We want a humanoid robot for our own field trials: moving boxes and supplies and using ordinary hand tools, in factories and military supply depots. These places are laid out for people, so it should be built like one: two legs, two arms with five-fingered hands, 1.8 m tall and 80 kg. It has to get through an 850 mm door opening. We'll build 40 a year ourselves and change things as we learn, so the joints need to come apart on a normal bench.

The job that matters is the box. It should take 40 kg shared between both hands, pick it up with the hands 500 mm above the floor, and put it on a shelf with the hands at 1.3 m and the arms stretched out. It only has to hold that last pose for a moment. It should walk at 1.5 m/s on flat floors and work for an hour on a charge. It runs indoors, in dusty places, with people close by. If someone pushes an arm it should give way, and the joints mustn't suffer from footfalls. There has to be a stop button that a person walking behind can hit.

Keep the supply under 60 V DC so that our own people can work on it. Every site has a gantry, and the robot hangs in it whenever it is switched off. You're free to choose how it's built, what you buy in and who makes the parts.

**Design reasoning**

**What the box asks of the body**

The palm lies 805 mm from the shoulder with the arm straight. The brief allows 80 kg plus 40 kg, but my tally of the pieces comes to about 90 kg, so the legs are sized for 130 kg.

- Shoulder: 20 kg × 9.81 × 0.805 m = 158 N m, plus the arm.
- Elbow: 20 kg × 9.81 × 0.391 m = 77 N m, plus the forearm.
- Waist, upright: 40 kg × 9.81 × 0.805 m = 316 N m, plus the arms.
- Knee, both legs crouched with the shins leaning 28°: 65 kg × 9.81 × 0.202 m = 129 N m.

**Decisions**

1. **One kind of joint drive, in three sizes.** A frameless motor turns a cycloidal gear of 36 to 44:1. A strain-wave gear of 100:1 would be thinner, but reflected rotor inertia grows with the square of the ratio: 6.25 times that at 40:1. It would resist a push, and its thin flexing cup dislikes footfalls. In the cycloid many rollers share a shock. Two discs half a turn apart balance each other. A crossed roller bearing carries each output, with a lip seal against dust.

2. **Two windings for the large motor.** A driver gives 24 A. At 0.185 N m/A, 40:1 and 90 % that is 160 N m and about 370°/s, which suits hip roll and knees. At the shoulder it would leave 2 N m for the arm itself. Shoulders and waist cranks therefore get 0.28 N m/A: 241 N m at about 245°/s. Hip pitch needs it too, but has the first winding in the model. The 83 N m left at the shoulder would hold 21 kg of arm at 0.4 m. The elbow's medium drive gives 97 N m.

3. **A waist on two rods.** One lifting drive on the pitch axis gives 241 N m, short of 316. Two drives in the flanks work 62 mm cranks and push rods around a cross. Upright, they together give 439 N m in pitch and 351 N m in roll. Yaw sits below, on a large drive chosen for its 60 × 90 mm bearing.

4. **Knee drive high in the thigh.** At the knee it would sit 348 mm from the hip; here it is 140 mm away, so it adds about a sixth of the swing inertia. A parallel link joins two 50 mm levers. They stand 18° off dead centre with the leg straight and 27° off at 135° of bend. Peak torque pulls 160 / (0.05 × sin 18°) = 10.4 kN straight and 7.0 kN in the squat. At 10.4 kN the link's 18 × 10.8 mm shank carries 53 MPa and its eyes, 10 × 10.8 mm beside the bushes, 96 MPa; their fatigue life is still to be calculated.

5. **Ankle drives in the calf.** One medium drive on the pitch axis could hold 130 kg only 76 mm ahead of the ankle. Two drives with rods share both axes: 194 N m in pitch and 161 N m in roll, which reaches 152 mm.

6. **Hips in the order roll, yaw, pitch.** The slim yaw drive would take the leg's tilt on one 40 mm bearing. A second, thin bearing about 50 mm lower shares it, with an estimated 3.5 kN on a static rating of 5.4 kN. Hip pitch's new 241 N m can put 241 / 0.05 = 4.8 kN on it at right angles to that, about 6 kN in all. On one leg the controller must hold hip pitch to 160 N m, for 4.7 kN; these loads are still to be checked.

7. **A torso of plates.** Milled whole, the frame would start as a block of at least 314 × 130 × 297 mm, 34 kg of aluminium. Two 5 mm plates screwed to milled mounts take its place; their strength and stiffness are not shown yet and need a calculation. Dowels 55 mm apart take the arms' tilt into the plates.

8. **Wrist.** The pitch drive lies across the forearm and works a link on 22 mm levers. The load asks 20 × 9.81 × 0.131 = 26 N m of its 33. The hands are bought, and the load rests on the palms; their maker must still confirm 20 kg on each.

**Power and cables that must bend with it**

- A 48 V, 15 Ah pack with 13 cells in series reaches 54.6 V when full. A contactor feeds eight fused branches. The stop button on the back must open it after a delay, while the computer stays on; as drawn it opens it at once.
- Each drive carries its own driver and two sockets, so power and CAN can run on from drive to drive.
- Six cables cross the waist in an S between two clamps: 255 mm long, where the three axes ask for 235.
- A conduit carries the lead for elbow and forearm past the shoulder. Clamp and horn are open on one side, so a finished lead is laid in.

**Making 40 sets a year**

- Frames of trunk and legs, yokes, cranks and crosses: aluminium 7075-T6, milled. Inside corners are rounded for the cutter, and pockets open toward a face.
- Drive housings, flanges and arm tubes: 7075-T6, turned, then drilled.
- Torso plates and small panels: laser-cut flat, with fitted and threaded holes finished afterwards.
- Gear discs: 100Cr6, hardened, with faces and bores ground. Crankshafts: 16MnCr5, case-hardened and ground. Pin rings: 42CrMo4.
- Body covers and the head's frame: printed resin, the covers mostly with 2.5 mm walls, lacquered. Forty sets do not justify moulds, and the shapes will change. The longest covers lie aslant in the printer.
- Bought: motors, bearings, bushes, rod ends, hands, battery, computer, cameras, fans.

**Assembly and service**

1. Build and calibrate the 31 actuators on the bench.
2. Build the hips on their frame and screw this to the pelvis frame with its yaw drive.
3. Build each leg from the foot up. Hang it on the hip yoke with eight screws, reached from outside.
4. Screw the waist block to the yaw drive, lower the torso frame onto it, then fit the pivot pins and rod screws.
5. Add neck and head, then the arms.
6. Cables inside the limbs, the pelvis and the head go in before their covers. Lay the rest, plug in the buttons of the lower back shell, test the stop circuit, and close the torso shells last.

A driver board is reached by taking off its drive's back cover. The elbow has a cap for this.

**Check against the brief**

- Height 1.8 m: met, 1,800 mm.
- 850 mm door: met, about 740 mm over the conduit horns with the arms hanging.
- 80 kg: **missed**, about 90 kg. Much of it is in the actuators. Smaller drives would lift less: will the buyer take 90 kg?
- 40 kg with arms stretched: **missed** when upright. Shoulder (158 of 241 N m), elbow (77 of 97) and waist (316 of 439) have peak torque left for the arms' own weight, which has yet to be added up, but each hip needs 158 of 160 N m before it. The load also moves the centre of mass about 40 × 805 / 130 = 248 mm forward, past the toes at 168 mm. The robot has to lean back; whether that is enough is to be worked out, then tested. Hip pitch needs the shoulder's winding, 241 N m, and the controller must refuse any reach that would tip the robot.
- Hands at 500 mm: met for reach, about 470 mm with the palms 420 mm ahead of the ankles, clear of the knees, in a 28° crouch with a 30° bow. The knee needs at most 129 of 160 N m. Each hip takes 20 × 9.81 × 0.507 = 99 N m from the load alone, so its torque with the body's weight is to be tested.
- Hands at 1.3 m: met for height, the shoulders are at 1,439 mm.
- 1.5 m/s: to be tested. Hip pitch and knee turn at 360°/s; the new winding leaves hip pitch about 245.
- One hour: to be tested. The pack allows an average of 720 W.
- Gives way when pushed, survives footfalls and dust: to be tested.
- People close by: not shown. A risk assessment must set the force limits and find the gaps that pinch.
- Under 60 V: met by the pack, 54.6 V when full. The peaks on the supply when joints brake are to be tested.
- Stop button behind: met for reach, 1,198 mm up the back, but pressing it still lets the robot sink.
- Hand tools: to be tested. The bought hand bends each finger with 1.35 N m at most.
- Hanging in the gantry: **missed**. The frame has no lifting points of its own. Limp arms let a sling under them slip, so it needs lifting eyes, worked out for 130 kg.
- 40 a year: not shown. No moulds are needed, but the hours for 40 × 31 = 1,240 drives must be planned.
- Joints that come apart on a bench: met for links and whole drives, which are screwed, except for the pressed pins of the knee and wrist links, which must get puller threads, the second hip bearing, which must be pulled off the yaw drive, and the shoulder ring, which is glued over the roll drive's screws and must be prised off first. Inside a drive, bearings, rotor hub and stator are pressed or bonded, so taking one apart is to be tested.

**Trade-offs that stay open**

- Continuous ratings are lower: 86 N m at shoulder and knee, 50 at the elbow, 16 at the wrist. Long carries need the legs nearly straight and the palms, measured level, within 50 / (20 × 9.81) = 255 mm of the elbow and, when they face up, 16 / (20 × 9.81) = 82 mm of the wrist, less for the weight of forearm and hand.
- In a full 40° bow, 40 kg at arm's length takes 395 N m, more than the 320 N m of both hips; the new winding's 482 must hold the body too. The box must come in first.
- On one loaded leg the ankle cannot use the last 16 mm of the toe, and the knee holds only 125 mm of offset; the controller must keep every step inside both.
- There are no brakes. Pressing stop lets the robot sink against shorted windings, hence the gantry; but it hangs there only when switched off. Stop must first halt the task and slowly lower robot and box, then open the contactor through a safety-rated delay relay, its time to be worked out.
- Ankle and waist need combined limits of pitch and roll in the controller. The waist rods pass the yoke with only 0.8 mm.
- Turned beyond 30°, a bowing torso can reach the lower cable clamp, so the controller must prevent it.

**Next**

The model that follows still lacks these changes; all four points hold up its release.

1. Fit and load-test the eyes.
2. Change the hip pitch motors and set their torque limit for one leg.
3. Add the stop's delay relay. In the gantry, prove the stop delay and the reach limit.
4. Order the threaded pins; ask the buyer about weight.

design.py (build123d, millimetres) builds the pieces and their assembly, and ends with product, the parts list, where each made piece names the folder of its shop programs. Its other words: bodies: what moves as one, the first standing still; joins: how the copies of a body hold; joints: a tree, each at 0 in the pose drawn; loops: pins that close a linkage; couples: gears, screws, belts and cables; cables: drawn only; order: each copy with the way it comes from, and how far; show: about six seconds of the product at work; yearly: how many are made in a year; spec: the ratings, loads, sizes and flows of such a product; drives: what moves each axis; tools: tool points with their payload; balances: it walks, flies, swims or balances; tolerances: datums, sizes and fits that matter, by piece. Part 1 of 5:

FILE: design.py
import functools
import math
from contextlib import contextmanager
from types import SimpleNamespace as Sizes

from build123d import *


# The robot faces -y. Limbs are drawn on its left (+x) and mirrored.
SIDES = {"left": 1, "right": -1}
X, Y, Z = Vector(1, 0, 0), Vector(0, 1, 0), Vector(0, 0, 1)
CUT, KEEP = Mode.SUBTRACT, Mode.INTERSECT
UP = (Align.CENTER, Align.CENTER, Align.MIN)
DOWN = (Align.CENTER, Align.CENTER, Align.MAX)

# Fits, on the diameter
PRESS = 0.04  # made shaft in a made bore
BOND = 0.05  # retaining compound
PILOT = 0.1  # spigots that only locate
SNUG = 0.02  # hardened pins and bearing rings in their seats
RUN = 0.04  # pins in bushes, rollers on pins
LEAD = 0.4  # lead-in chamfer

# Metric screws: pitch, clearance hole, counterbore
PITCH = {2.5: 0.45, 3: 0.5, 4: 0.7, 5: 0.8, 6: 1.0, 8: 1.25, 10: 1.5, 16: 2.0}
CLEAR = {2.2: 2.6, 2.5: 2.9, 2.9: 3.4, 3: 3.4, 4: 4.5, 5: 5.5, 6: 6.6, 8: 9.0}
COUNTERBORE = {2.2: 4.8, 2.5: 5.2, 2.9: 6.5, 3: 6.5, 4: 7.6, 5: 9.5, 6: 11.0}
# Heads: diameter, height, hexagon key
HEADS = {
    "ISO4762": {2.5: (4.5, 2.5, 2), 3: (5.5, 3, 2.5), 4: (7, 4, 3), 5: (8.5, 5, 4), 6: (10, 6, 5)},
    "ISO7380": {2.5: (4.7, 1.4, 1.5), 3: (5.7, 1.65, 2), 4: (7.6, 2.2, 2.5), 5: (9.5, 2.75, 3), 8: (14, 4.4, 5)},
    "ISO10642": {3: (6.72, 1.86, 2), 4: (8.96, 2.48, 2.5), 5: (11.2, 3.1, 3)},
    "TAPPING": {2.2: (4, 1.6, 1.5), 2.9: (5.5, 2.4, 2)},
}
CAP, BUTTON, SUNK, TAPPING = HEADS
WALL = 2.5  # printed covers
SEAM = 0.3  # between two covers
POST_D, POST_FLOOR = 11, 3  # bosses of the covers


# ---------------------------------------------------------------- modelling helpers


def at(origin, z=Z, x=None):
    """A place whose z axis points along z."""
    z = Vector(z).normalized()
    x = Vector(x) if x is not None else (X if abs(z.X) < 0.5 else Y)
    return Plane(Vector(origin), x_dir=x - z * x.dot(z), z_dir=z).location


def ring_of(count, pcd, z=0.0):
    """Places on a bolt circle, symmetric about both axes."""
    return [Rot(0, 0, (k + 0.5) * 360 / count) * Pos(pcd / 2, 0, z) for k in range(count)]


def eased(corners):
    """A half section (r, z) from corners (d, z) or (d, z, chamfer)."""
    points, out = [Vector(c[0] / 2, c[1]) for c in corners], []
    for k, corner in enumerate(corners):
        here, others = points[k], (points[k - 1], points[(k + 1) % len(points)])
        out += [here + (p - here).normalized() * corner[2] for p in others] if len(corner) > 2 else [here]
    return [(round(p.X, 4), round(p.Y, 4)) for p in out]


def outline(corners):
    """A sketch from corners (u, v) or (u, v, radius)."""
    with BuildSketch(mode=Mode.PRIVATE) as sketch:
        with BuildLine():
            Polyline(*[c[:2] for c in corners], close=True)
        make_face()
        for corner in corners:
            if len(corner) > 2:
                fillet(sketch.vertices().sort_by_distance((*corner[:2], 0))[0], corner[2])
    face = sketch.sketch.face()
    return face if face.normal_at().Z > 0 else -face


def belt(wheels):
    """A sketch that runs anticlockwise round circles (u, v, radius); it passes those of negative radius on their other side."""
    leaves, meets = [], []
    for (u0, v0, r0), (u1, v1, r1) in zip(wheels, wheels[1:] + wheels[:1]):
        out = math.atan2(v1 - v0, u1 - u0) - math.acos((r0 - r1) / math.hypot(u1 - u0, v1 - v0))
        leaves.append((Vector(u0 + r0 * math.cos(out), v0 + r0 * math.sin(out)), out))
        meets.append((Vector(u1 + r1 * math.cos(out), v1 + r1 * math.sin(out)), out))
    edges = []
    for k, (u, v, r) in enumerate(wheels):
        (start, a0), (end, a1) = meets[k - 1], leaves[k]
        if r:
            middle = a0 + math.copysign((math.copysign(1, r) * (a1 - a0)) % math.tau, r) / 2
            edges.append(Edge.make_three_point_arc(start, Vector(u + r * math.cos(middle), v + r * math.sin(middle)), end))
        edges.append(Edge.make_line(end, meets[k][0]))
    return Face(Wire(edges))


def disc(u, v, r):
    return Face(Wire.make_circle(r, Plane((u, v, 0))))


def pane(u0, u1, v0, v1, r=0):
    """A rectangle, with round corners if r is given."""
    return outline([(*corner, r) if r else corner for corner in ((u0, v0), (u1, v0), (u1, v1), (u0, v1))])


def both_halves(half):
    """The corners of an outline that is symmetric about u = 0, from those on its +u side."""
    return [*half, *((-c[0], *c[1:]) for c in reversed(half) if c[0])]


def blended(radius, *shapes):
    """Several sketches as one, with the inside corners round as a cutter leaves them."""
    with BuildSketch(mode=Mode.PRIVATE) as sketch:
        for shape in shapes:
            add(shape)
        face = sketch.faces()[0]
        around = [Vector(math.cos(k * math.tau / 24), math.sin(k * math.tau / 24)) * 0.05 for k in range(24)]
        inside = [v for v in sketch.vertices() if sum(face.is_inside(Vector(v) + step) for step in around) > 13]
        if inside:
            fillet(inside, radius)
    return sketch.sketch.face()


def prism(shape, plane, a, b):
    return Solid.extrude(shape.moved(plane.offset(a).location), plane.z_dir * (b - a))


def along_x(shape, x0, x1):
    """A sketch in (y, z), extruded."""
    return prism(shape, Plane.YZ, x0, x1)


def along_y(shape, y0, y1):
    """A sketch in (x, z), extruded."""
    return prism(shape, Plane.XZ, -y0, -y1)


def along_z(shape, z0, z1):
    """A sketch in (x, y), extruded."""
    return prism(shape, Plane.XY, z0, z1)


def other_hand(maker):
    """The right-hand twin of a left-hand piece."""
    with BuildPart() as twin:
        add(mirror(maker(), Plane.YZ, mode=Mode.PRIVATE))
    return twin.part


def tilted(maker, tilt):
    """A long cover as it lies aslant in the resin printer."""
    with BuildPart() as cover:
        add(maker().moved(Rot(*tilt)))
    return cover.part


def evenly(rows, step=20):
    """Rows at even steps, on curves that pass through the given ones and never overshoot them."""
    gaps = [math.hypot(b[0] - a[0], max(abs(v - u) for u, v in zip(a[1:], b[1:]))) for a, b in zip(rows, rows[1:])]
    rates = [[(v - u) / h for u, v in zip(a, b)] for a, b, h in zip(rows, rows[1:], gaps)]
    slopes = [rates[0], *([2 * p * q / (p + q) if p * q > 0 else 0 for p, q in zip(a, b)] for a, b in zip(rates, rates[1:])), rates[-1]]
    out, count = [], max(round(sum(gaps) / step), 8)
    for i in range(count + 1):
        s, k = i * sum(gaps) / count, 0
        while k < len(gaps) - 1 and s > gaps[k]:
            s, k = s - gaps[k], k + 1
        t, h = s / gaps[k], gaps[k]
        out.append([(1 + 2 * t) * (1 - t) ** 2 * a + t * (1 - t) ** 2 * h * p + t * t * (3 - 2 * t) * b + t * t * (t - 1) * h * q for a, b, p, q in zip(rows[k], rows[k + 1], slopes[k], slopes[k + 1])])
    return out


def skin(rows, corners, crowns=None, wall=0, top=None, step=20):
    """A smooth body along z. corners(row) gives a section's points anticlockwise: creases with arcs of the given crowns
    between them, or else points of one closed curve. With wall it is the room inside, closed at the top if top is true."""
    rows = evenly(rows, step)
    levels, rings, wires = [r[0] for r in rows], [[Vector(*p) for p in corners(*r[1:])] for r in rows], []
    for k, (z, ring) in enumerate(zip(levels, rings)):
        if wall:
            below, above = max(k - 1, 0), min(k + 1, len(rows) - 1)
            drop = wall * (k / (len(rows) - 1)) ** 3 if top else 0
            moved = []
            for i, p in enumerate(ring):
                normals = [Vector(d.Y, -d.X).normalized() for d in (p - ring[i - 1], ring[(i + 1) % len(ring)] - p)]
                out = (normals[0] + normals[1]).normalized()
                lean = (rings[below][i] - rings[above][i]).dot(out) / (levels[above] - levels[below])
                moved.append(p - out * ((wall * math.hypot(1, lean) - lean * drop) / (out.dot(normals[0]) if crowns else 1)))
            ring, z = moved, z - drop - (k == 0) + (k == len(rows) - 1 and not top)
        ring = [p + Z * z for p in ring]
        if crowns:
            sides = zip(ring, ring[1:] + ring[:1], crowns)
            wires.append(Wire([Edge.make_three_point_arc(a, (a + b) / 2 + (b - a).cross(Z) * c, b) if c else Edge.make_line(a, b) for a, b, c in sides]))
        else:
            wires.append(Wire([Edge.make_spline(ring, periodic=True, parameters=list(range(len(ring) + 1)))]))
    return Solid.make_loft(wires)


def oval(half, front, back, fullness):
    """Sixteen points of a section between an ellipse (2) and a rectangle, from the back round."""
    bend = lambda c: math.copysign(abs(c) ** (2 / fullness), c)
    return [(half * bend(round(-math.sin(k * math.tau / 16), 9)), (front + back) / 2 + (back - front) / 2 * bend(round(math.cos(k * math.tau / 16), 9))) for k in range(16)]


def posts(bolts, reach=150, d=POST_D):
    """The bosses through which a cover is screwed to its frame."""
    return [rod(p, d, -bolts.grip, reach) for p in bolts.places]


def turned(corners):
    """A solid of revolution about z."""
    with BuildPart(mode=Mode.PRIVATE) as part:
        with BuildSketch(Plane.XZ):
            add(outline(eased(corners)))
        revolve(axis=Axis.Z)
    return part.part.solid()


def sleeve(bore, outside, z0, z1):
    return turned([(bore, z0), (outside, z0), (outside, z1), (bore, z1)])


def rod(place, d, z0, z1):
    """A cylinder along the z axis of a place."""
    return Solid.make_cylinder(d / 2, abs(z1 - z0), Plane(place * Pos(0, 0, min(z0, z1))))


def bore(place, d, mouth, end):
    """A cylinder to cut with, with a lead-in at its mouth."""
    inward = math.copysign(LEAD, end - mouth)
    return turned([(0, mouth - inward / 40), (d + 2.05 * LEAD, mouth - inward / 40), (d, mouth + inward), (d, end), (0, end)]).moved(place)


def screws(kind, d, length, grip, places, bright=False):
    """A set of screws. Each place is the face that the head bears on; the thread begins grip below it."""
    size = f"{'' if kind == TAPPING else 'M'}{d}x{length}"
    name = dict(zip(HEADS, ("cap", "button", "countersunk", "tapping")))[kind] + " screw "
    name = ("Bright " + name if bright else name.capitalize()) + size
    return Sizes(kind=kind, d=d, length=length, grip=grip, places=list(places), name=name, sold_as=f"{kind} {size}", finish="steel" if bright else "blackened steel")


def screws_at(bolts, *frames):
    """The same screws, moved to one or more places."""
    return Sizes(**{**vars(bolts), "places": [frame * p for frame in frames for p in bolts.places]})


def seats(bolts, sink=0.0, frame=Location()):
    """Cuts the clearance holes for a set of screws, with a counterbore or countersink that reaches sink above the head's face."""
    d, head = bolts.d, HEADS[bolts.kind][bolts.d][0]
    if bolts.kind == SUNK:
        top = [(CLEAR[d], (CLEAR[d] - head) / 2), (head + 1, 0.5), (head + 1, sink + 0.6), (0, sink + 0.6)]
    else:
        wide = max(COUNTERBORE[d], head + 0.5)
        top = [(CLEAR[d], 0), (wide, 0), (wide, sink), (0, sink)] if sink else [(CLEAR[d], 0.2), (0, 0.2)]
    hole = turned([(0, -bolts.grip - 0.01), (CLEAR[d], -bolts.grip - 0.01), *top])
    add([hole.moved(frame * p) for p in bolts.places], mode=CUT)


def round_seats(bolts, sink=0.0):
    """The same in a wall whose far side is curved or slanted."""
    seats(Sizes(**{**vars(bolts), "grip": bolts.grip + 1.5}), sink)


def taps(bolts, through=0.0, frame=Location()):
    """Cuts the tapped holes for a set of screws: blind with a run-out and a drill point, or through a wall of that thickness."""
    d, pitch, top = bolts.d, PITCH[bolts.d], -bolts.grip
    end, core = -bolts.length - 1.5 * pitch, round(d - pitch + 0.01, 1) if d > 3 else d - pitch
    foot = [(0, top - through - 0.01), (d, top - through - 0.01)] if through else [(0, end - 1.6 * pitch - 0.182 * core), (core, end - 1.6 * pitch), (core, end), (d, end)]
    hole = turned([*foot, (d, top + 0.01), (0, top + 0.01)])
    add([hole.moved(frame * p) for p in bolts.places], mode=CUT)


def pilots(bolts, frame=Location()):
    """Cuts the pilot holes for a set of tapping screws."""
    add([rod(frame * p, 0.8 * bolts.d, 0.01 - bolts.grip, -bolts.length - 1.5) for p in bolts.places], mode=CUT)


def make_screw(kind, d, length):
    head, high, key = HEADS[kind][d]
    crown = {
        CAP: [(d, 0), (head, 0), (head, high, d / 12), (0, high)],
        BUTTON: [(d, 0), (head, 0), (head, 0.15 * high), (0.85 * head, 0.55 * high), (0.5 * head, high), (0, high)],
        SUNK: [(d, -high), (head, 0), (0, 0)],
        TAPPING: [(d, 0), (head, 0), (head, 0.5 * high), (0.65 * head, high), (0, high)],
    }[kind]
    tip = [(0.6, -length), (d, 0.8 * d - length)] if kind == TAPPING else [(d, -length, 0.1 * d)]
    with BuildPart() as screw:
        add(turned([(0, -length), *tip, *crown]))
        with BuildSketch(Plane.XY.offset(0 if kind == SUNK else high)):
            RegularPolygon(key / 2, 6, major_radius=False)
        extrude(amount=-0.55 * high, mode=CUT)
    return screw.part


def make_ring(bore, outside, width):
    """A ring of a bearing, a cage, a seal or a magnet, standing on z = 0."""
    with BuildPart() as ring:
        Cylinder(outside / 2, width, align=UP)
        if bore:
            Cylinder(bore / 2, width, align=UP, mode=CUT)
    return ring.part


def make_dowel(d, length):
    with BuildPart() as dowel:
        add(turned([(0, 0), (d, 0, 0.1 * d), (d, length, 0.1 * d), (0, length)]))
    return dowel.part


# ---------------------------------------------------------------- cycloidal actuators
# The output face lies on z = 0 and the drive behind it. The link that carries an actuator is screwed to the
# housing's face; its recess is piloted on the output bearing and clamps that bearing's outer ring, and a ring nut the inner one.
# Two discs, half a turn apart, roll on the ring's rollers and drive the rollers of the output pins. The pins stand in the
# flange at one end and in a carrier at the other, and these two hold the crankshaft's bearings.

DISC_GAP, MID_GAP = 0.3, 1  # outside the discs, and between them
MESH_PLAY = 0.04  # lobes to ring rollers
LOBE = (-0.08, 0, 0.08, 0.16, 0.25, 0.5, 0.75, 0.84)  # four arcs a lobe keep within 0.007 of the cycloid
PROUD = 2  # output bearing beyond the housing's face
NIP = 0.04  # the pin ring is faced to suit its bearing, and stands so much higher: the link clamps both before it seats
NUT_PITCH, NUT_RELIEF = 0.75, 1.5  # ring nut's thread
BOSS_D, BOSS_H = 16, 2  # pilot on the output face
WEB, KEY_IN = 5, 3.5  # wall between gear and motor, and how far the pin ring's dowels reach into it
FEELER_D = 3  # rod that brings the output's angle back to the driver
BOARD_D, BOARD_T, BOARD_SCREWS, BOARD_PAD = 56, 1.6, 48, 0.5  # driver board, and the insulating pad under it
COVER_FLOOR, COVER_HIGH = 3, 9
COVER_UNDER = 0.4  # the medium cover is so much smaller than its housing, and lets the hip's steady bearing pass
SOCKET_W, SOCKET_DEEP, SOCKET_HIGH = 15.6, 6.5, 8  # room for an XT30 (2+2) socket
WINDING_PADS = (7.4, 22.4)  # pitch of the three pads on the driver board, and their distance from its middle
FAN_LEAD = (33, 14)  # hole in the large cover for a fan's leads
# The rotor's sensor lies just outside the rim of an 8-pole ring, where the field turns evenly with 50 mT; the output's magnet adds 5 mT
# there at most, which is calibrated out. That magnet gives its own sensor, on the axis, 55 mT.
ENCODER_RING, ENCODER_RIM, ENCODER_GAP, SENSOR_R = (16, 26, 2.5), 28, 3.6, 13.5  # ring, its housing, its height over the board (0.5 clear of the shunts)
MAGNET, MAGNET_GAP = (6, 2.5), 2.2  # the output's magnet, and its height over the board
HOLDER_D, HOLDER_H, HOLDER_CLEAR = 8, 6, 1  # cup that carries that magnet on the rod, clear of the crankshaft's end
DRAW_DEPTH = 9  # thread in the crankshaft's tail, for the bolt that draws the rotor hub on: no force passes the bearings
TIP_CLEAR = 0.5  # output screws end so far inside the flange, and a tenth more from the seal behind it
LINK_DOWEL, LINK_DOWEL_IN = (6, 12), 5.5  # dowels between links, and how far they reach into an output flange
EFFICIENCY = 0.9


def actuator_sizes(**given):
    """Adds the levels along the axis that follow from the given sizes."""
    a = Sizes(**given)
    a.motor = a.name
    a.bore, a.outer, a.width = a.bearing
    a.top = -a.flange_t - 1  # output bearing's front
    a.face = a.top - PROUD  # housing's face
    a.plate = a.flange_t  # link plate that goes on it
    a.back = a.top - a.width  # output bearing's back
    a.hub_end = a.back - a.nose
    a.middle = a.hub_end - DISC_GAP - a.disc_t - MID_GAP / 2  # between the discs
    a.web = 2 * a.middle - a.hub_end
    a.stack_top = a.web - WEB - 1 - a.winding
    a.stack_end = a.stack_top - a.stack
    a.end = a.stack_end - a.winding  # housing's back
    a.length = COVER_HIGH - a.end
    a.floor = COVER_FLOOR - a.length
    a.board = a.floor + BOARD_PAD
    a.chips = a.board + BOARD_T
    a.tail = a.chips + MAGNET_GAP + HOLDER_H + HOLDER_CLEAR  # crankshaft's end
    a.front_bearing = a.hub_end + a.setback
    a.rear_bearing = a.web - DISC_GAP - a.journal[2]
    a.carrier, a.carrier_end = a.drive_pcd + a.drive_pin[0] + 6, a.rear_bearing - 1
    a.pin_end = a.web - a.journal[2] + 0.5
    a.disc_bore, a.ring_bore = a.eccentric + 2 * a.needle, a.pin_circle - 0.2  # a lip at the bore's end keeps the rollers in
    a.hollow = round(a.draw - PITCH[a.draw] + 0.01, 1)
    a.opening = a.flange + 3  # link's bore round the flange
    a.pins = [Rot(0, 0, 90 / a.lobes + k * 360 / a.pin_count) * Pos(a.drive_pcd / 2, 0, 0) for k in range(a.pin_count)]
    a.rollers = [Rot(0, 0, k * 360 / (a.lobes + 1)) * Pos(a.pin_circle / 2, 0, a.web) for k in range(a.lobes + 1)]
    a.keys = [Rot(0, 0, 180 / (a.lobes + 1) + k * 360 / a.key_count) * Pos(a.key_pcd / 2, 0, a.web) for k in range(a.key_count)]
    a.sockets = {s: Rot(0, 0, s * math.degrees(math.atan((SOCKET_W / 2 + 1.5) / (a.can / 2 - SOCKET_DEEP)))) * Pos(0, -a.can / 2, -a.length) for s in (1, -1)}
    a.mount = screws(CAP, 4, 10, a.plate - 4.2, ring_of(a.count, a.mount_pcd, a.face + a.plate - 4.2))
    a.cover = screws(BUTTON, 2.5, 14, COVER_HIGH, [Rot(0, 0, 90 + 120 * k) * at((a.can / 2 - 2.5, 0, -a.length), -Z) for k in range(3)])
    a.driver = screws(BUTTON, 2.5, 5, BOARD_T + BOARD_PAD, [Pos(s * BOARD_SCREWS / 2, 0, a.board + BOARD_T) for s in (1, -1)])
    a.rated = round(a.torque[0] * a.lobes * EFFICIENCY)
    a.peak = min(round(a.torque[1] * a.lobes * EFFICIENCY), a.limit)  # the driver's current limit
    return a


# At peak torque a crankshaft's ball bearing carries 2.0, 1.0 and 0.47 kN (static ratings 2.25, 1.27 and 0.51 kN),
# and the rollers of an eccentric 6.9, 3.9 and 1.9 kN (13, 11 and 3.5 kN). At rated torque and 15 rpm those of the
# large drive last 5200 h, and those of the medium one (2.0 kN on a rating of 10.4 kN) 6000 h.
LARGE = actuator_sizes(
    name="Large", od=104, can=95, band=8.5, groove=3, count=8, mount_pcd=97, flange=78, flange_t=8, output_pcd=65,
    bearing=(60, 90, 13), seam=74, bearing_grams=(173, 127), nut=72, nose=3.6,  # crossed roller bearing
    lobes=40, pin_circle=76, pin_d=3, throw=0.65, disc_t=6, eccentric=20, needle=3, needle_long=5, key=(3, 8), key_count=6, key_pcd=84.4,
    drive_pin=(8, 32), pin_count=6, drive_pcd=46, roller=10.5,
    journal=(15, 28, 7), journal_name="6902", journal_seam=19.5, setback=4, shoulder=17.5, tail_d=11, draw=8,
    stator=85, stack=23, winding=5.5, gap_d=63, rotor_bore=51, torque=(2.4, 6.7), limit=160, motor_grams=(464, 191),
)
MEDIUM = actuator_sizes(
    name="Medium", od=80, can=80, band=10, groove=2, count=6, mount_pcd=72.5, flange=54, flange_t=7, output_pcd=45.5,
    bearing=(40, 65, 10), seam=52, bearing_grams=(93, 67), nut=51, nose=3.35,
    lobes=44, pin_circle=54, pin_d=2, throw=0.42, disc_t=5.5, eccentric=16.5, needle=3, needle_long=5, key=(3, 8), key_count=5, key_pcd=59.8,
    drive_pin=(4, 28), pin_count=8, drive_pcd=33, roller=5.5,
    journal=(10, 22, 6), journal_name="6900", journal_seam=14, setback=6, shoulder=11.8, tail_d=8, draw=5,
    stator=70, stack=18, winding=5, gap_d=51, rotor_bore=40, torque=(1.25, 3.5), limit=97, motor_grams=(273, 112),
)
SMALL = actuator_sizes(
    name="Small", od=70, can=70, band=8.5, groove=0, count=4, mount_pcd=62.5, flange=44, flange_t=6, output_pcd=35.5,
    bearing=(30, 55, 10), seam=42, bearing_grams=(71, 49), nut=41, nose=3.1,
    lobes=36, pin_circle=45, pin_d=2, throw=0.42, disc_t=4, eccentric=9, needle=1.5, needle_long=3, key=(2.5, 8), key_count=4, key_pcd=50.4,
    drive_pin=(4, 24), pin_count=6, drive_pcd=22, roller=5.5,
    journal=(7, 14, 5), journal_name="687", journal_seam=9.4, setback=4, shoulder=8, tail_d=7, draw=5,
    stator=60, stack=10, winding=4.5, gap_d=43, rotor_bore=33, torque=(0.5, 1.4), limit=33, motor_grams=(140, 54),
)
ACTUATORS = (LARGE, MEDIUM, SMALL)
# The large motor has two windings. On the driver's 24 A the legs' (0.185 N m/A) gives 160 N m and 370 degrees a second. Shoulders and
# waist cranks lift the payload at arm's length: theirs has half as many turns again (0.28 N m/A), for 241 N m and 245 degrees a second.
LIFTING = Sizes(**{**vars(LARGE), "motor": "Large lifting", "peak": round(LARGE.torque[1] * LARGE.lobes * EFFICIENCY)})
OUTPUT_DOWELS = [Rot(0, 0, 90 * k) * Pos(LARGE.output_pcd / 2, 0, 0) for k in range(4)]  # between the screws of a large flange


def output_screws(a, grip, kind=CAP, bright=False):
    """The screws that hold a link, grip thick under their heads, on an output flange."""
    length = max(n for n in (8, 10, 12, 14, 16, 20, 25) if n <= grip + a.flange_t - TIP_CLEAR)
    return screws(kind, 5, length, grip, ring_of(a.count, a.output_pcd, grip), bright)


def mount_seat(a, frame, sink=4.3):
    """Cuts the recess, bore and screw holes in the plate that carries an actuator."""
    add(bore(frame, a.outer + PILOT, a.face, a.top), mode=CUT)
    add(rod(frame, a.opening, a.face, a.face + a.plate + sink - 4.2), mode=CUT)
    seats(a.mount, sink, frame)


def output_seat(bolts, frame, thick, blind=False):
    """Cuts the pilot hole and screw holes in a link that is driven by an output flange."""
    add(bore(frame, BOSS_D + PILOT, 0, BOSS_H + 0.5 if blind else thick), mode=CUT)
    seats(bolts, max(thick - bolts.grip, 0), frame)


def reamed(place, d, depth):
    """A blind reamed hole along the z axis of a place, with the drill's run-out and point under it."""
    core = round(d - 0.2, 1)
    return turned([(0, -0.01), (d, -0.01), (d, depth), (core, depth), (core, depth + 0.6), (0, depth + 0.6 + 0.182 * core)]).moved(place)


def housing_section(a):
    waist = [(a.od, a.face - 12), (a.can, a.face - 12 - (a.od - a.can) / 2)] if a.od > a.can else []
    waist += [(a.can, a.web - WEB - 2), (a.stator + 5, a.web - WEB - 2), (a.stator + 5, a.end + a.band), (a.can, a.end + a.band)]  # thin round the stator
    seat, rim, ledge, mouth = a.stator + BOND, a.stator - 3.2, a.key_pcd - 8, a.carrier + 0.6
    return [
        (a.outer - SNUG, a.face, 0.3), (a.od, a.face, LEAD), *waist, (a.can, a.end, 0.3), (seat, a.end, 0.3), (seat, a.stack_top), (rim, a.stack_top),
        (rim, a.web - WEB), (ledge, a.web - WEB), (ledge, a.web - 1.5), (mouth, a.web - 1.5), (mouth, a.web, 0.3), (a.outer - SNUG, a.web),
    ]


def make_housing(a):
    d = a.key[0]
    with BuildPart() as housing:
        add(turned(housing_section(a)))
        taps(a.mount)
        taps(a.cover)
        for key in a.keys:  # the dowels that take the pin ring's torque
            add(reamed(key * Rot(180, 0, 0), d + SNUG, KEY_IN + 0.2) if a is LARGE else rod(key, d + SNUG, 0.01, -WEB - 0.01), mode=CUT)
    return housing.part


def pin_ring_section(a, bore):
    seat, relief, top = a.outer + SNUG, a.pin_circle + a.pin_d + 2, a.back + NIP
    groove = [(seat, a.web + 6.5), (a.outer - 2 * a.groove, a.web + 6.5), (a.outer - 2 * a.groove, top - 3), (seat, top - 3)] if a.groove else []  # between two lands
    return [(bore, a.web), (seat, a.web, 0.6), *groove, (seat, top, 0.3), (relief, top), (relief, a.hub_end + 2), (bore, a.hub_end + 2)]


def make_pin_ring(a, bore=None):
    """The rollers lie in pockets a little more than half round, which are reamed as whole holes before the bore is opened."""
    with BuildPart() as ring:
        add(turned(pin_ring_section(a, bore or a.ring_bore)))
        add([reamed(roller, a.pin_d + SNUG, a.hub_end - a.web) for roller in a.rollers], mode=CUT)
        add([reamed(key, a.key[0] - SNUG, a.key[1] - KEY_IN + 0.2) for key in a.keys], mode=CUT)
    return ring.part


def make_ring_rollers(a):
    """One graded set, which is chosen for each pair of discs."""
    with BuildPart() as rollers:
        with PolarLocations(a.pin_circle / 2, a.lobes + 1):
            Cylinder(a.pin_d / 2, a.hub_end - a.web - DISC_GAP, align=UP)
    return rollers.part


def disc_flank(a):
    """Ends and middles of the arcs that follow the path of the ring rollers' centres, less a roller's radius and the play."""
    count, big, points = a.lobes + 1, a.pin_circle / 2, []
    for t in (2 * math.pi * (k + share) / a.lobes for k in range(a.lobes) for share in LOBE):
        path = Vector(big * math.cos(t) - a.throw * math.cos(count * t), big * math.sin(t) - a.throw * math.sin(count * t))
        normal = Vector(big * math.cos(t) - a.throw * count * math.cos(count * t), big * math.sin(t) - a.throw * count * math.sin(count * t))
        points.append(path - normal.normalized() * (a.pin_d / 2 + MESH_PLAY))
    return [*points, points[0]]


def drive_hole(a):
    return a.roller + 2 * a.throw + RUN


def make_cycloid_disc(a, stock=0.0):
    """Its holes stand a quarter of a lobe aside, so that the second disc is the same piece turned over."""
    # Faces, bore and holes are ground from the hardened lobes. The lobes are polished, not profile-ground,
    # and the ring's rollers are graded to what the disc has grown in the quench
    flank = disc_flank(a)
    with BuildPart() as wheel:
        with BuildSketch(Plane.XY.offset(-stock)):
            with BuildLine():
                add([Edge.make_three_point_arc(*flank[k : k + 3]) for k in range(0, len(flank) - 1, 2)])
            make_face()
            Circle((a.eccentric + a.needle) / 2, mode=CUT)
            with Locations(a.pins):
                Circle(drive_hole(a) / 2 - stock, mode=CUT)
            if a is LARGE:  # lightening holes
                with Locations([Rot(0, 0, 180 / a.pin_count) * pin * Pos(4.5, 0) for pin in a.pins]):
                    Circle(4.75, mode=CUT)
        extrude(amount=a.disc_t + 2 * stock, dir=Z)
        add(rod(Location(), a.disc_bore - 2 * stock, -1, a.needle_long), mode=CUT)
    return wheel.part


def crankshaft_section(a, blank):
    """blank is the diameter that is left where the eccentrics come."""
    d, front, step, collar = a.journal[0], a.front_bearing + a.journal[2], a.stack_top - 8, a.eccentric + a.needle + 1
    tail = [(d, step, 0.3), (a.tail_d, step)] if d > a.tail_d else []
    upper, lower, half = a.hub_end - DISC_GAP, a.web + DISC_GAP, MID_GAP / 2 - 0.1
    middle = [(blank, a.middle + half), (collar, a.middle + half), (collar, a.middle - half), (blank, a.middle - half)] if blank < collar else []
    return [
        (a.hollow, front), (d, front, 0.3), (d, a.front_bearing), (a.shoulder, a.front_bearing), (a.shoulder, upper), (blank, upper), *middle,
        (blank, lower), (a.shoulder, lower), (a.shoulder, a.web - DISC_GAP), (d, a.web - DISC_GAP), *tail, (a.tail_d, a.tail, 0.3), (a.hollow, a.tail),
    ]


def make_crankshaft(a, stock=0.0):
    with BuildPart() as shaft:
        add(turned(crankshaft_section(a, a.shoulder - 0.1)))
        for s in (1, -1):  # the eccentrics
            add(rod(Pos(s * a.throw, 0, a.middle), a.eccentric + stock, 0, s * (MID_GAP / 2 + a.disc_t)))
        Hole(a.hollow / 2, depth=a.length)
        add(rod(Pos(0, 0, a.tail), a.draw, 0, DRAW_DEPTH), mode=CUT)
    return shaft.part


def output_flange_section(a):
    step, room, seat, relief = a.bore + (a.seam - a.bore) * 0.5, a.front_bearing + a.journal[2], a.bore + SNUG, a.bore - 1.4 * NUT_PITCH
    return [
        (FEELER_D - SNUG, BOSS_H), (BOSS_D, BOSS_H, LEAD), (BOSS_D, 0), (a.flange, 0, 0.3), (a.flange, -a.flange_t), (step, -a.flange_t), (step, a.top), (seat, a.top),
        (seat, a.back + NUT_RELIEF), (relief, a.back + NUT_RELIEF), (relief, a.back), (a.bore, a.back), (a.bore, a.hub_end, LEAD), (a.journal[1] + BOND, a.hub_end, 0.3),
        (a.journal[1] + BOND, room), (a.journal[1] - 2.4, room), (a.journal[1] - 2.4, room + 1), (FEELER_D - SNUG, room + 1),
    ]


def make_output_flange(a):
    d, length = a.drive_pin
    with BuildPart() as flange:
        add(turned(output_flange_section(a)))
        taps(screws(CAP, 5, a.flange_t, 0, ring_of(a.count, a.output_pcd)), through=a.flange_t + 3.5)
        add([reamed(Pos(0, 0, a.hub_end) * pin, d - SNUG, a.pin_end + length + 0.2 - a.hub_end) for pin in a.pins], mode=CUT)
        if a is LARGE:
            add([reamed(place * Rot(180, 0, 0), LINK_DOWEL[0] - SNUG, LINK_DOWEL_IN + 0.1) for place in OUTPUT_DOWELS], mode=CUT)
    return flange.part


def ring_nut_section(a, bore):
    return [(bore, a.back), (a.nut, a.back, 0.3), (a.nut, a.hub_end + 0.1), (bore, a.hub_end + 0.1)]


def make_ring_nut(a):
    """Drawn up with an eight-pin socket to 30, 20 and 10 kN, which keep the flange shut to 480, 220 and 80 N m of tilt, and locked with high-strength threadlocker."""
    with BuildPart() as nut:
        add(turned(ring_nut_section(a, a.bore)))
        add([rod(place, 3.1, 0, -a.length) for place in ring_of(8, (a.bore + a.nut) / 2)], mode=CUT)
    return nut.part


def output_roller_section(a):
    length = a.hub_end - a.web - DISC_GAP
    return [(a.drive_pin[0] + RUN, 0), (a.roller, 0, 0.2), (a.roller, length, 0.2), (a.drive_pin[0] + RUN, length)]


def make_output_roller(a):
    with BuildPart() as roller:
        add(turned(output_roller_section(a)))
    return roller.part


def carrier_section(a):
    seat, lip = a.journal[1] + BOND, a.journal[1] - 2.4
    return [(seat, a.web, 0.3), (a.carrier, a.web, 0.3), (a.carrier, a.carrier_end, 0.3), (lip, a.carrier_end), (lip, a.rear_bearing), (seat, a.rear_bearing)]


def make_carrier(a):
    with BuildPart() as carrier:
        add(turned(carrier_section(a)))
        add([rod(pin, a.drive_pin[0] - SNUG, 0, -a.length) for pin in a.pins], mode=CUT)
    return carrier.part


def rotor_hub_section(a):
    bore, seat, nose, top, end = a.journal[0] - PRESS, a.rotor_bore - BOND, a.journal_seam - 0.3, a.stack_top + 2, a.stack_end - 2
    return [
        (bore, a.rear_bearing, 0.3), (nose, a.rear_bearing), (nose, top), (seat, top, LEAD), (seat, end), (a.rotor_bore + 3, end),
        (a.rotor_bore + 3, end - 1), (seat - 4, end - 1), (seat - 4, top - 5), (bore, top - 5),
    ]


def make_rotor_hub(a):
    with BuildPart() as hub:
        add(turned(rotor_hub_section(a)))
    return hub.part


def encoder_housing_section(bore):
    """z = 0 lies on the crankshaft's end. The housing is the ring's back iron, and stands round the output's magnet as a screen."""
    inner, outer, thick = ENCODER_RING
    back = ENCODER_GAP + thick - MAGNET_GAP - HOLDER_H - HOLDER_CLEAR
    return [
        (bore + BOND, 3.5, 0.3), (inner, 3.5, 0.3), (inner, back + 1.2), (ENCODER_RIM, back + 1.2, 0.3), (ENCODER_RIM, back - 1.5), (outer + BOND, back - 1.5),
        (outer + BOND, back), (inner - 3, back), (inner - 3, 0), (bore + BOND, 0),
    ]


def magnet_holder_section():
    """z = 0 lies on the magnet's face."""
    (d, thick), bore = MAGNET, FEELER_D + SNUG
    return [(d + PILOT, 0.5), (HOLDER_D, 0.5), (HOLDER_D, HOLDER_H, 0.3), (bore, HOLDER_H), (bore, thick), (d + PILOT, thick)]


def make_magnet_holder():
    with BuildPart() as holder:
        add(turned(magnet_holder_section()))
    return holder.part


def make_encoder_housing(bore):
    with BuildPart() as housing:
        add(turned(encoder_housing_section(bore)))
    return housing.part


def cover_section(a):
    d = a.can - COVER_UNDER if a is MEDIUM else a.can
    return [(0, -a.length), (d, -a.length, 0.3), (d, a.end, 0.3), (a.stator, a.end), (a.stator, a.floor), (0, a.floor)]


def make_cover(a):
    with BuildPart() as cover:
        add(turned(cover_section(a)))
        notch = along_z(pane(-SOCKET_W / 2, SOCKET_W / 2, -SOCKET_DEEP, SOCKET_DEEP + 0.3, 1.6), 0, COVER_HIGH)  # open to the rim and the back
        add([notch.moved(place) for place in a.sockets.values()], mode=CUT)
        if a is LARGE:
            add([rod(Pos(s * FAN_LEAD[0], -FAN_LEAD[1], a.floor), 3.5, 1, -COVER_FLOOR) for s in (1, -1)], mode=CUT)
        seats(a.cover)
        taps(a.driver, through=COVER_FLOOR)
    return cover.part


def make_driver_board(thick=BOARD_T, rim=0):
    with BuildPart() as board:
        with BuildSketch():
            Circle(BOARD_D / 2 + rim)
            with GridLocations(BOARD_SCREWS, 1, 2, 1):
                Circle(1.35, mode=CUT)
        extrude(amount=thick)
    return board.part


def make_board_pad():
    return make_driver_board(BOARD_PAD, 0.2)


def make_bus_socket():
    """XT30 (2+2): two power pins and two for CAN. Its keyed mouth takes a straight plug from behind or an angled one from the rim."""
    with BuildPart() as socket:
        with BuildSketch():
            RectangleRounded(SOCKET_W - 0.1, SOCKET_DEEP - 0.6, 1.7)
        extrude(amount=SOCKET_HIGH)
        with BuildSketch():
            with Locations((0, -0.6)):
                Trapezoid(SOCKET_W - 1.6, 5.4, 80)
        extrude(amount=5.5, mode=CUT)
    return socket.part


def make_stator(a):
    with BuildPart() as stator:
        add(sleeve(a.gap_d, a.stator, 0, a.stack))
        add(turned([(a.gap_d + 2.6, -a.winding, 1.2), (a.stator - 5.2, -a.winding, 1.2), (a.stator - 5.2, a.stack + a.winding, 1.2), (a.gap_d + 2.6, a.stack + a.winding, 1.2)]))
        with Locations((0, 0, a.stack / 2)):
            with PolarLocations(a.gap_d / 2, 18):
                Box(2.4, 1.2, a.stack, mode=CUT)  # slot mouths
    return stator.part


# ---------------------------------------------------------------- pivots, cranks and push rods

PIVOT_D, PIVOT_SEAT, PIVOT_GRIP = 12, 14, 10.1  # shoulder screws in flanged bushes
CHEEK_IN, CHEEK_OUT, CHEEK_R = 38, 46.8, 14  # forks of ankles and waist, 0.25 clear of the screws' heads
CROSS_HALF, CROSS_LONG, CROSS_T = 36.95, 20, 24
LUG_FRONT, LUG_IN, LUG_REAR = -46, 21.1, 35  # lugs that carry a roll pin
STUD, STUD_D, STUD_THREAD = 9.5, 10, 7  # a ball's centre above its crank or from either ear of its clevis, and its stud
BALL_D, BALL_NECK, EYE_D, EYE_T = 19, 11, 26, 9  # rod ends that tilt by 25 degrees
CLEVIS_T, BALL_BORE = 7.5, 8.1  # outer ear of a clevis
BALL_SCREW = screws(BUTTON, 8, 35, CLEVIS_T + 2 * STUD, [Pos(0, 0, STUD + CLEVIS_T)], bright=True)
ROD_D, ROD_END, ROD_NUT, ROD_SHANK = 12, 28, 4, 42  # push rod; its end, nut and thread from the ball's centre


def shoulder_screw(d, grip, thread, length, head, high, slotted=False):
    """A low-head shoulder screw; its origin lies under its head."""
    return Sizes(d=d, grip=grip, thread=thread, length=length, head=head, high=high, slotted=slotted, name=f"Shoulder screw {d}x{round(grip)}")


PIVOT = shoulder_screw(PIVOT_D, PIVOT_GRIP, 10, 9.5, 18, 4)
ROLL_PIN = shoulder_screw(PIVOT_D, LUG_IN - LUG_FRONT, 10, 13, 24, 3, slotted=True)
WAIST_PIN = Sizes(**{**vars(shoulder_screw(PIVOT_D, ROLL_PIN.grip, 10, 13, 18, 3)), "name": "Waist roll pin"})
KNEE_PIN = shoulder_screw(20, 85, 16, 15, 30, 5)
WRIST_PIN = shoulder_screw(8, 7.1, 6, 5.5, 13, 2)
KNEE_DOWEL, WRIST_DOWEL = (12, 28), (8, 12)  # the two pins of the knee's link, and of the wrist's
# bore, outside, length, flange, its thickness
BUSHES = {"12": (12, 14, 9, 20, 1), "12 short": (12 + RUN, 14, 6, 20, 1), "20": (20, 23, 16.5, 30, 1.5), "8": (8, 10, 7, 15, 1)}


def make_shoulder_screw(s):
    with BuildPart() as screw:
        add(turned([(0, -s.grip - s.length), (s.thread, -s.grip - s.length, 0.08 * s.thread), (s.thread, -s.grip), (s.d - RUN, -s.grip), (s.d - RUN, 0), (s.head, 0), (s.head, s.high, 0.5), (0, s.high)]))
        with BuildSketch(Plane.XY.offset(s.high)):
            if s.slotted:
                Rectangle(s.head, 3)
            else:
                RegularPolygon(s.thread / 4, 6, major_radius=False)
        extrude(amount=-s.high / (1 + s.slotted), mode=CUT)
    return screw.part


def pin_thread(s, place, through=0.0):
    """Cuts the tapped hole for a shoulder screw."""
    taps(Sizes(d=s.thread, length=s.grip + s.length, grip=s.grip, places=[place]), through)


def make_bush(size):
    """The flange's underside lies on z = 0; it is as thin as its tolerance allows."""
    d, outside, length, flange, thick = BUSHES[size]
    with BuildPart() as bush:
        add(turned([(d, thick - length), (outside, thick - length, 0.3), (outside, 0), (flange, 0), (flange, thick - 0.05), (d, thick - 0.05)]))
    return bush.part


def pitch_pins(centre):
    return [at(centre + X * s * (CROSS_HALF + PIVOT_GRIP), X * s) for s in (1, -1)]


def roll_pin(centre):
    return at(centre + Y * LUG_FRONT, -Y)


def make_cross():
    """The spider of both ankles and of the waist."""
    with BuildPart() as cross:
        arms = blended(4.5, pane(-CROSS_HALF, CROSS_HALF, -10, 10), pane(-12, 12, -CROSS_LONG, CROSS_LONG))
        add(along_z(arms, -CROSS_T / 2 + 2, CROSS_T / 2 - 2))
        add([bore(at((0, 0, 0), Y * s), PIVOT_SEAT - 0.01, CROSS_LONG, 0) for s in (1, -1)], mode=CUT)
        for place in pitch_pins(Vector()):
            pin_thread(PIVOT, place)
    return cross.part


def roll_pin_holes(centre):
    add(rod(roll_pin(centre), PIVOT_D + 0.01, 1, LUG_FRONT + LUG_IN - 1), mode=CUT)
    pin_thread(ROLL_PIN, roll_pin(centre), through=LUG_REAR - LUG_IN)


def make_rod_end_eye():
    """The ball's bore runs along z, the shank along +x."""
    with BuildPart() as eye:
        add(turned([(0, -EYE_T / 2), (EYE_D, -EYE_T / 2, 1.2), (EYE_D, EYE_T / 2, 1.2), (0, EYE_T / 2)]))
        add(rod(at((0, 0, 0), X), 8, EYE_D / 2 - 2, ROD_SHANK))
        Sphere(BALL_D / 2 + 0.03, mode=CUT)
    return eye.part


def make_rod_end_ball():
    """Bored for the screw of a clevis, whose ears bear on its two necks."""
    with BuildPart() as ball:
        Sphere(BALL_D / 2)
        Box(BALL_D, BALL_D, 2 * STUD - 2, mode=KEEP)
        Cylinder(BALL_NECK / 2, 2 * STUD)
        Cylinder(BALL_BORE / 2, 2 * STUD, mode=CUT)
    return ball.part


def make_ball_stud():
    """The stud points toward -z; its collar takes the bending."""
    with BuildPart() as ball:
        Sphere(BALL_D / 2)
        Box(BALL_D, BALL_D, 16, mode=KEEP)
        add(turned([(0, -STUD - STUD_THREAD), (STUD_D, -STUD - STUD_THREAD, 0.8), (STUD_D, -STUD), (18, -STUD), (18, 0.6 - STUD), (BALL_NECK, 1.7 - STUD), (BALL_NECK, -5), (0, -5)]))
        with BuildSketch(Plane.XY.offset(8)):
            RegularPolygon(3, 6, major_radius=False)
        extrude(amount=-5, mode=CUT)
    return ball.part


def clevis_holes(ball, through=0.0):
    """Cuts the holes for the screw that passes the outer ear and the ball, and is tapped into the inner ear."""
    add(rod(ball, BALL_BORE, STUD - 1, STUD + CLEVIS_T + 1), mode=CUT)
    taps(BALL_SCREW, through, ball)


def make_jam_nut():
    with BuildPart() as nut:
        with BuildSketch():
            RegularPolygon(6.5, 6, major_radius=False)
            Circle(4, mode=CUT)
        extrude(amount=ROD_NUT)
    return nut.part


def rod_length(upper, lower):
    return round((upper.position - lower.position).length - 2 * ROD_END)


def push_rod_section(length):
    return [(0, 0), (ROD_D, 0, 0.5), (ROD_D, length, 0.5), (0, length)]


def make_push_rod(length):
    ends = Sizes(d=8, length=ROD_SHANK - ROD_END + 1, grip=0, places=[Pos(0, 0, length), Rot(180, 0, 0)])
    with BuildPart() as push_rod:
        add(turned(push_rod_section(length)))
        taps(ends)
    return push_rod.part


def crank_shape(a, radius, eye):
    return belt([(0, 0, a.output_pcd / 2 + 7.5), (0, radius, eye)])


# ---------------------------------------------------------------- cable grips

FEED_D, CORE_D = 6, 2  # single cores of 10 mm2 and of 1.5 mm2
TRUNK_D, LEAD_D, SIGNAL_D, WIRE_D = 8, 6, 4, 3  # two cores of 4, 2.5 and 0.5 mm2, each with a CAN pair; light signal cable
CONDUIT_D = 14
PLUG_WAY = 17.5  # a bus plug, 15.5 x 5.9, passes a hole of this size
LOOM = (TRUNK_D, TRUNK_D, LEAD_D, SIGNAL_D, TRUNK_D, TRUNK_D)  # the cables that cross the waist, side by side
LOOM_PITCH, LOOM_GRIP = 9.5, 0.2
LOOM_SPOTS = [((k - (len(LOOM) - 1) / 2) * LOOM_PITCH, d / 2 - LOOM_GRIP) for k, d in enumerate(LOOM)]
LOOM_SCREWS = screws(CAP, 3, 16, 11.5, [Pos(x, 0, 11.5) for x in (-32, 32)])
CLIP_SCREW, CLIP_TAPPING_SCREW = screws(BUTTON, 3, 6, 2, [Pos(0, 0, 2)]), screws(TAPPING, 2.9, 9.5, 2, [Pos(0, 0, 2)])


def make_loom_clamp():
    """Presses the cables, which run along y, on the face z = 0."""
    with BuildPart() as clamp:
        Box(72, 8, LOOM_SCREWS.grip, align=UP)
        add([along_y(belt([(x, z, d / 2) for z in (rise, -d)]), -5, 5) for d, (x, rise) in zip(LOOM, LOOM_SPOTS)], mode=CUT)
        seats(LOOM_SCREWS)
    return clamp.part


def clip_eye(d):
    """Where a clip holds its cable, which runs along y."""
    return Pos(d / 2 + 6, 0, d / 2 + 1.2)


def make_cable_clip(d):
    u, _, v = clip_eye(d).position
    with BuildPart() as clip:
        add([along_y(pane(-4, u, 0, CLIP_SCREW.grip), -4, 4), along_y(disc(u, v + 0.1, v + 0.05), -4, 4)])
        add(along_y(disc(u, v, d / 2), -4, 4), mode=CUT)
        seats(CLIP_SCREW)
    return clip.part


# ---------------------------------------------------------------- pelvis

HIP_X, HIP_Z = 60, 994  # roll axis
HIP_FACE = 78  # roll output's face
HIP_ROLL = at((HIP_X, HIP_FACE, HIP_Z), -Y) * Rot(0, 0, 180)
WAIST_YAW = at((0, 0, 1045))  # a large drive: its bearing takes the 439 N m of the waist's pitch with a static safety of 2
DRUM_R, DRUM_BOTTOM, DRUM_BACK = 75, 992, 60
KEEL_HALF, KEEL_BOTTOM = 16, 948  # block behind the drum
HIP_FRAME_FRONT = HIP_FACE + 3

KEEL_SCREWS = screws(CAP, 6, 20, LARGE.plate, [at((x, HIP_FRAME_FRONT + LARGE.plate, HIP_Z + z), Y) for x, z in ((-9, 38), (9, 38), (0, 20), (0, -20), (-9, -38), (9, -38))])
PELVIS_COVER_SCREWS = screws(CAP, 3, 10, 3, [at((s * x, y, DRUM_BOTTOM - 3), -Z) for s in (1, -1) for x, y in ((33, -54), (46, 36))])
HIP_LOBE = 60
PELVIS_CLAMP = Pos(0, HIP_FRAME_FRONT + LARGE.plate / 2, HIP_Z + HIP_LOBE)  # lower end of the waist's loom
KEEL_FRONT = 53.5
IMU_SCREWS = screws(CAP, 3, 16, 10, [at((x, KEEL_FRONT + 4.5, KEEL_BOTTOM - 10), -Z) for x in (-10, 10)])


def make_pelvis_frame():
    top, keel = WAIST_YAW.position.Z - 3, pane(-KEEL_HALF, KEEL_HALF, KEEL_FRONT, HIP_FRAME_FRONT)
    lugs = [(s * u, s * v, r) for s in (1, -1) for u, v, r in ((0, 0, DRUM_R + 2), (84, -13.5, -6.5), (78, 0, 6), (84, 13.5, -6.5))]  # the drum's flange
    with BuildPart() as frame:
        add(along_z(blended(6.5, keel, disc(0, 0, DRUM_R) & pane(-80, 80, -80, DRUM_BACK)), DRUM_BOTTOM, top))
        add(along_z(belt(lugs) & pane(-90, 90, -90, DRUM_BACK), DRUM_BOTTOM, DRUM_BOTTOM + 9))
        add(along_z(keel, KEEL_BOTTOM, DRUM_BOTTOM))
        add(rod(WAIST_YAW, LARGE.od + 1, LARGE.face, -60), mode=CUT)
        with BuildSketch(Plane.XY.offset(DRUM_BOTTOM)):  # pockets between the drive's sleeve and the rim
            for start, sweep in ((-44, 68), (156, 68), (-107, 34)):
                SlotArc(Edge.make_circle(64, start_angle=start, end_angle=start + sweep), 15)
        extrude(amount=top - 4 - DRUM_BOTTOM, dir=Z, mode=CUT)
        mount_seat(LARGE, WAIST_YAW)
        for bolts in (KEEL_SCREWS, PELVIS_COVER_SCREWS, IMU_SCREWS):
            taps(bolts)
    return frame.part


def make_hip_frame():
    with BuildPart() as frame:
        lobes = belt([(HIP_X, HIP_Z, HIP_LOBE), (-HIP_X, HIP_Z, HIP_LOBE), (0, KEEL_BOTTOM - 40, -40)])
        add(along_y(lobes, HIP_FRAME_FRONT, HIP_FRAME_FRONT + LARGE.plate))
        for s in (1, -1):
            mount_seat(LARGE, Pos((s - 1) * HIP_X, 0, 0) * HIP_ROLL)
        seats(KEEL_SCREWS)
        taps(LOOM_SCREWS, frame=PELVIS_CLAMP)
    return frame.part


# z, half of the front facet, its y, half width, y where the side begins, back
PELVIS_ROWS = [(885, 44, -44, 55, -24, 52), (916, 36, -88, 63, -42, 58), (960, 37, -88, 64, -42, 58), (DRUM_BOTTOM, 50, -64, 64, -42, 58)]


def pelvis_body(wall):
    rows = [(z + wall * (k == 0) + wall * (k == 3), f - 0.4 * wall, yf + 1.3 * wall, w - wall, ys + 0.5 * wall, yb - wall) for k, (z, f, yf, w, ys, yb) in enumerate(PELVIS_ROWS)]
    return Solid.make_loft([Wire.make_polygon([(x, y, z) for x, y in both_halves([(f, yf), (w, ys), (w, yb - 14), (w - 14, yb)])]) for z, f, yf, w, ys, yb in rows], ruled=True)


def make_pelvis_cover():
    with BuildPart() as cover:
        add(pelvis_body(0))
        add(pelvis_body(WALL).cut(*posts(PELVIS_COVER_SCREWS)), mode=CUT)
        add(along_y(pane(-KEEL_HALF - 1, KEEL_HALF + 1, KEEL_BOTTOM - 26, 1010, 6), 40, 70), mode=CUT)  # for the keel, and the cables under it
        add(along_y(disc(0, 880, 22), -70, -40), mode=CUT)  # air inlet under the front
        add([along_y(disc(x, 912, 2), -95, -70) for x in (-32, 32)], mode=CUT)  # drains
        seats(PELVIS_COVER_SCREWS, 120)
    return cover.part


def make_inertial_unit():
    with BuildPart() as unit:
        add(along_z(pane(-15, 15, KEEL_FRONT - 1, KEEL_FRONT + 23, 2), KEEL_BOTTOM - 10, KEEL_BOTTOM))
        seats(IMU_SCREWS)
    return unit.part


# ---------------------------------------------------------------- hip

THIGH_X = 155  # yaw axis
HIP_YAW = at((THIGH_X, 0, 1007)) * Rot(0, 0, 180)
PITCH_Z, YOKE_IN, YOKE_OUT, YOKE_TOP = 862, 204, 221, 1019
HIP_PITCH = at((YOKE_IN, 0, PITCH_Z), X, -Y) * Rot(0, 0, 180)
HIP_ARM_T, HIP_ARM_BOTTOM, HIP_ARM_FRONT = 9, 950, -36
# A second bearing, on the yaw drive's housing 50 mm under the first, takes the leg's tilt: 3.5 kN at most with 40 kg on one leg, on a static rating of 5.4 kN.
STEADY_BEARING, STEADY_SEAM = (80, 91, 5), 85.5
HIP_R = 48.2  # the yaw block: its cover, and the steady flush under that
STEADY_TOP, STEADY_T, STEADY_FOOT = 944.5, 6.2, 9.5
STEADY_SCREWS = screws(CAP, 5, 20, 11.5, [at((YOKE_IN + 11.5, y, STEADY_TOP - STEADY_FOOT / 2), X) for y in (-34, 34)])
HIP_COVER_SCREWS = screws(CAP, 5, 10, 3, [at((x, HIP_ARM_FRONT - 3, z), -Y) for x, z in ((119, 995), (110, 958))])
HIP_PLUG, HIP_PLUG_D = at((130, -46.5, 972), -Y), 10  # closes the socket for the zeroing jig
# z, then the cover's inner side: x and y of its shoulder, x where it meets the roll arm
HIP_COVER_ROWS = [(STEADY_TOP + 0.4, 103, -39, 100), (956, 99, -41, 90), (972, 98, -42, 86), (990, 100, -42, 92), (1003.5, 103, -40, 100)]
HIP_BEVEL, HIP_BEVEL_SWEEP = 2, 60  # on the cover's top edge, as far round as the inside radius of the yoke passes over it
HIP_ARM_SCREWS = output_screws(LARGE, HIP_ARM_T)
YOKE_TOP_SCREWS = output_screws(MEDIUM, 6)
YOKE_SIDE_SCREWS = output_screws(LARGE, 7)


def make_hip_arm():
    """From the roll output round to the sleeve of the yaw drive."""
    front, top, inner = HIP_FACE - HIP_ARM_T, HIP_YAW.position.Z - 3, 104
    web = outline([(inner - 7, HIP_FACE), (inner - 7, front), (inner, front, 6.5), (inner, HIP_ARM_FRONT, 2), (THIGH_X - 10, HIP_ARM_FRONT), (THIGH_X + 12, 0), (134, HIP_FACE, 6)])
    with BuildPart() as arm:
        add(along_y(belt([(HIP_X, HIP_Z, 40), (inner - 14, HIP_ARM_BOTTOM + 20, 20), (inner + 20, HIP_ARM_BOTTOM, 0), (inner + 20, top, 0), (inner + 14, top + 10, -10)]), front, HIP_FACE))
        add(along_z(blended(10, web, disc(THIGH_X, 0, 44)), HIP_ARM_BOTTOM, top))
        add(rod(HIP_YAW, MEDIUM.od + 1, MEDIUM.face, -70), mode=CUT)
        add(along_z(belt([(114, 64, 6.5), (114, 31, 6.5), (THIGH_X, 0, -44), (135, 50, 6.5), (127, 66, 6.5)]), HIP_ARM_BOTTOM, top - 4), mode=CUT)
        mount_seat(MEDIUM, HIP_YAW)
        output_seat(HIP_ARM_SCREWS, HIP_ROLL, HIP_ARM_T)
        taps(HIP_COVER_SCREWS)
    return arm.part


def make_hip_yoke():
    under, half = HIP_YAW.position.Z, 40
    with BuildPart() as yoke:
        add(along_z(belt([(THIGH_X, 0, 36), (YOKE_IN - 10, -half, 0), (YOKE_OUT, -half, 0), (YOKE_OUT, half, 0), (YOKE_IN - 10, half, 0)]), under, YOKE_TOP))
        add(along_x(belt([(0, PITCH_Z, 46), (half + 40, 980, -40), (half, under, 0), (-half, under, 0), (-half - 40, 980, -40)]), YOKE_IN, YOKE_OUT))
        fillet(yoke.edges().filter_by(Axis.Y).group_by(Axis.Z)[-1].sort_by(Axis.X)[-1], 12)
        fillet(yoke.edges().filter_by(Axis.Y).sort_by_distance((YOKE_IN, 0, under))[0], 6.5)
        add(rod(HIP_PITCH, 78, YOKE_SIDE_SCREWS.grip, 20), mode=CUT)
        add(along_x(pane(8 - half, half - 8, STEADY_TOP + 8, under - 10, 9.5), YOKE_IN, YOKE_OUT - 5), mode=CUT)
        seats(STEADY_SCREWS, 6)
        output_seat(YOKE_TOP_SCREWS, HIP_YAW, YOKE_TOP - under)
        output_seat(YOKE_SIDE_SCREWS, HIP_PITCH, YOKE_SIDE_SCREWS.grip)
    return yoke.part


def make_hip_cover():
    """Wraps the front of the yaw drive's sleeve, and sweeps back and in to the roll arm."""
    bottom, top, back = HIP_COVER_ROWS[0][0], HIP_COVER_ROWS[-1][0], HIP_FACE - HIP_ARM_T - 8
    sections = []
    for z, x, y, root in evenly(HIP_COVER_ROWS):
        front, outer, end, corner = (Vector(*p, z) for p in ((THIGH_X, -HIP_R), (THIGH_X + HIP_R, 0), (root, back), (110, back)))
        flow = Edge.make_spline([end, ((root + x) / 2 + 1, 20, z), (x - 3, y + 14, z), (x + 1, y, z), (x + 17, y - 5, z), front], [Vector(0.3, -1, 0), X])
        round_front = Edge.make_three_point_arc(front, (Pos(THIGH_X, 0, z) * Rot(0, 0, -45) * Pos(HIP_R, 0)).position, outer)
        sections.append(Wire([flow, round_front, Edge.make_line(outer, (110, 0, z)), Edge.make_line((110, 0, z), corner), Edge.make_line(corner, end)]))
    room = blended(10, disc(THIGH_X, 0, 44.4), pane(103.6, THIGH_X, HIP_ARM_FRONT, HIP_FACE))
    bevel = outline([(HIP_R - HIP_BEVEL - 1, top + 1), (HIP_R + 1, top + 1), (HIP_R + 1, top - HIP_BEVEL - 1)]).moved(Rot(0, 0, -HIP_BEVEL_SWEEP) * Rot(90, 0, 0))
    with BuildPart() as cover:
        add(Solid.make_loft(sections))
        add(along_z(room, bottom - 1, top + 1), mode=CUT)
        add(Solid.revolve(bevel, 2 * HIP_BEVEL_SWEEP, Axis.Z).moved(Pos(THIGH_X, 0, 0)), mode=CUT)
        seats(HIP_COVER_SCREWS, 20)
        add([rod(HIP_PLUG, HIP_PLUG_D + 1, 0, 10), rod(HIP_PLUG, 6, 0, -12)], mode=CUT)
    return cover.part


def make_hip_plug():
    with BuildPart() as plug:
        add(turned([(0, -3.5), (6.6, -3.5, 0.8), (6.6, 0), (HIP_PLUG_D, 0), (HIP_PLUG_D, 1.5, 0.6), (0, 1.5)]))
    return plug.part


def make_hip_steady():
    """The lower edge of the yaw block, which ties the yoke's side to the second yaw bearing. About the yaw axis."""
    flat, bottom, (_, outer, width) = YOKE_IN - THIGH_X, STEADY_TOP - STEADY_T, STEADY_BEARING
    with BuildPart() as steady:
        add(along_z(belt([(0, 0, HIP_R), (flat, -39, 0), (flat, 39, 0)]), STEADY_TOP - STEADY_FOOT, STEADY_TOP))
        add(along_z(pane(-60, flat - 16, -60, 60), bottom - 10, bottom), mode=CUT)
        add([bore(Location(), outer - SNUG, STEADY_TOP, STEADY_TOP - width), rod(Location(), outer - 3, bottom - 10, STEADY_TOP)], mode=CUT)
        taps(STEADY_SCREWS, frame=Pos(-THIGH_X, 0, 0))
    return steady.part


# ---------------------------------------------------------------- thigh and knee

LEG_X, KNEE_Z, ANKLE_Z = 125, 514, 84
KNEE, ANKLE = Vector(LEG_X, 0, KNEE_Z), Vector(LEG_X, 0, ANKLE_Z)
KNEE_RANGE = 135
KNEE_DRIVE_Z, KNEE_FACE = 722, 110
# Crank and lever lean so that they stand 27 degrees off dead centre in the full squat: there the link pulls 7 kN at peak torque,
# and the drive's bearing has a static safety of 2.
KNEE_ARM, KNEE_LEAN = 50, 18  # forward of upright
KNEE_DRIVE = at((KNEE_FACE, 0, KNEE_DRIVE_Z), -X, -Y)
KNEE_CRANK = KNEE_DRIVE * Rot(0, 0, -KNEE_LEAN)
KNEE_THROW = Vector(0, -KNEE_ARM * math.sin(math.radians(KNEE_LEAN)), KNEE_ARM * math.cos(math.radians(KNEE_LEAN)))
KNEE_CRANK_T, KNEE_EAR_T, LINK_T = 6.5, 8.5, 10.8
KNEE_CRANK_SCREWS = output_screws(LARGE, 3.5, BUTTON)
FORK_IN, FORK_OUT = 36, 50  # shin's knee fork, from the leg's middle
LINK_SLOT = 13  # clevises of crank and shin, with room for the bushes' flanges and 0.3 of end play
LINK_X = KNEE_FACE - KNEE_CRANK_T - LINK_SLOT / 2
LINK_EYES = [Vector(LINK_X, 0, z) + KNEE_THROW for z in (KNEE_DRIVE_Z, KNEE_Z)]
LINK_PINS = [at(eye - X * (LINK_SLOT / 2 + KNEE_EAR_T), X) for eye in LINK_EYES]
KNEE_PIVOT = at((LINK_X - LINK_SLOT / 2 + KNEE_PIN.grip, 0, KNEE_Z), X)  # its shoulder seats on the fork's inner ear
HUB_PLAY = 1.55  # a bush's flange
BEAM_IN, BEAM_OUT = KNEE_FACE + 3, LEG_X + FORK_IN - HUB_PLAY
KNEE_BUSHES = [at((BEAM_OUT, 0, KNEE_Z), X), at((BEAM_IN, 0, KNEE_Z), -X)]
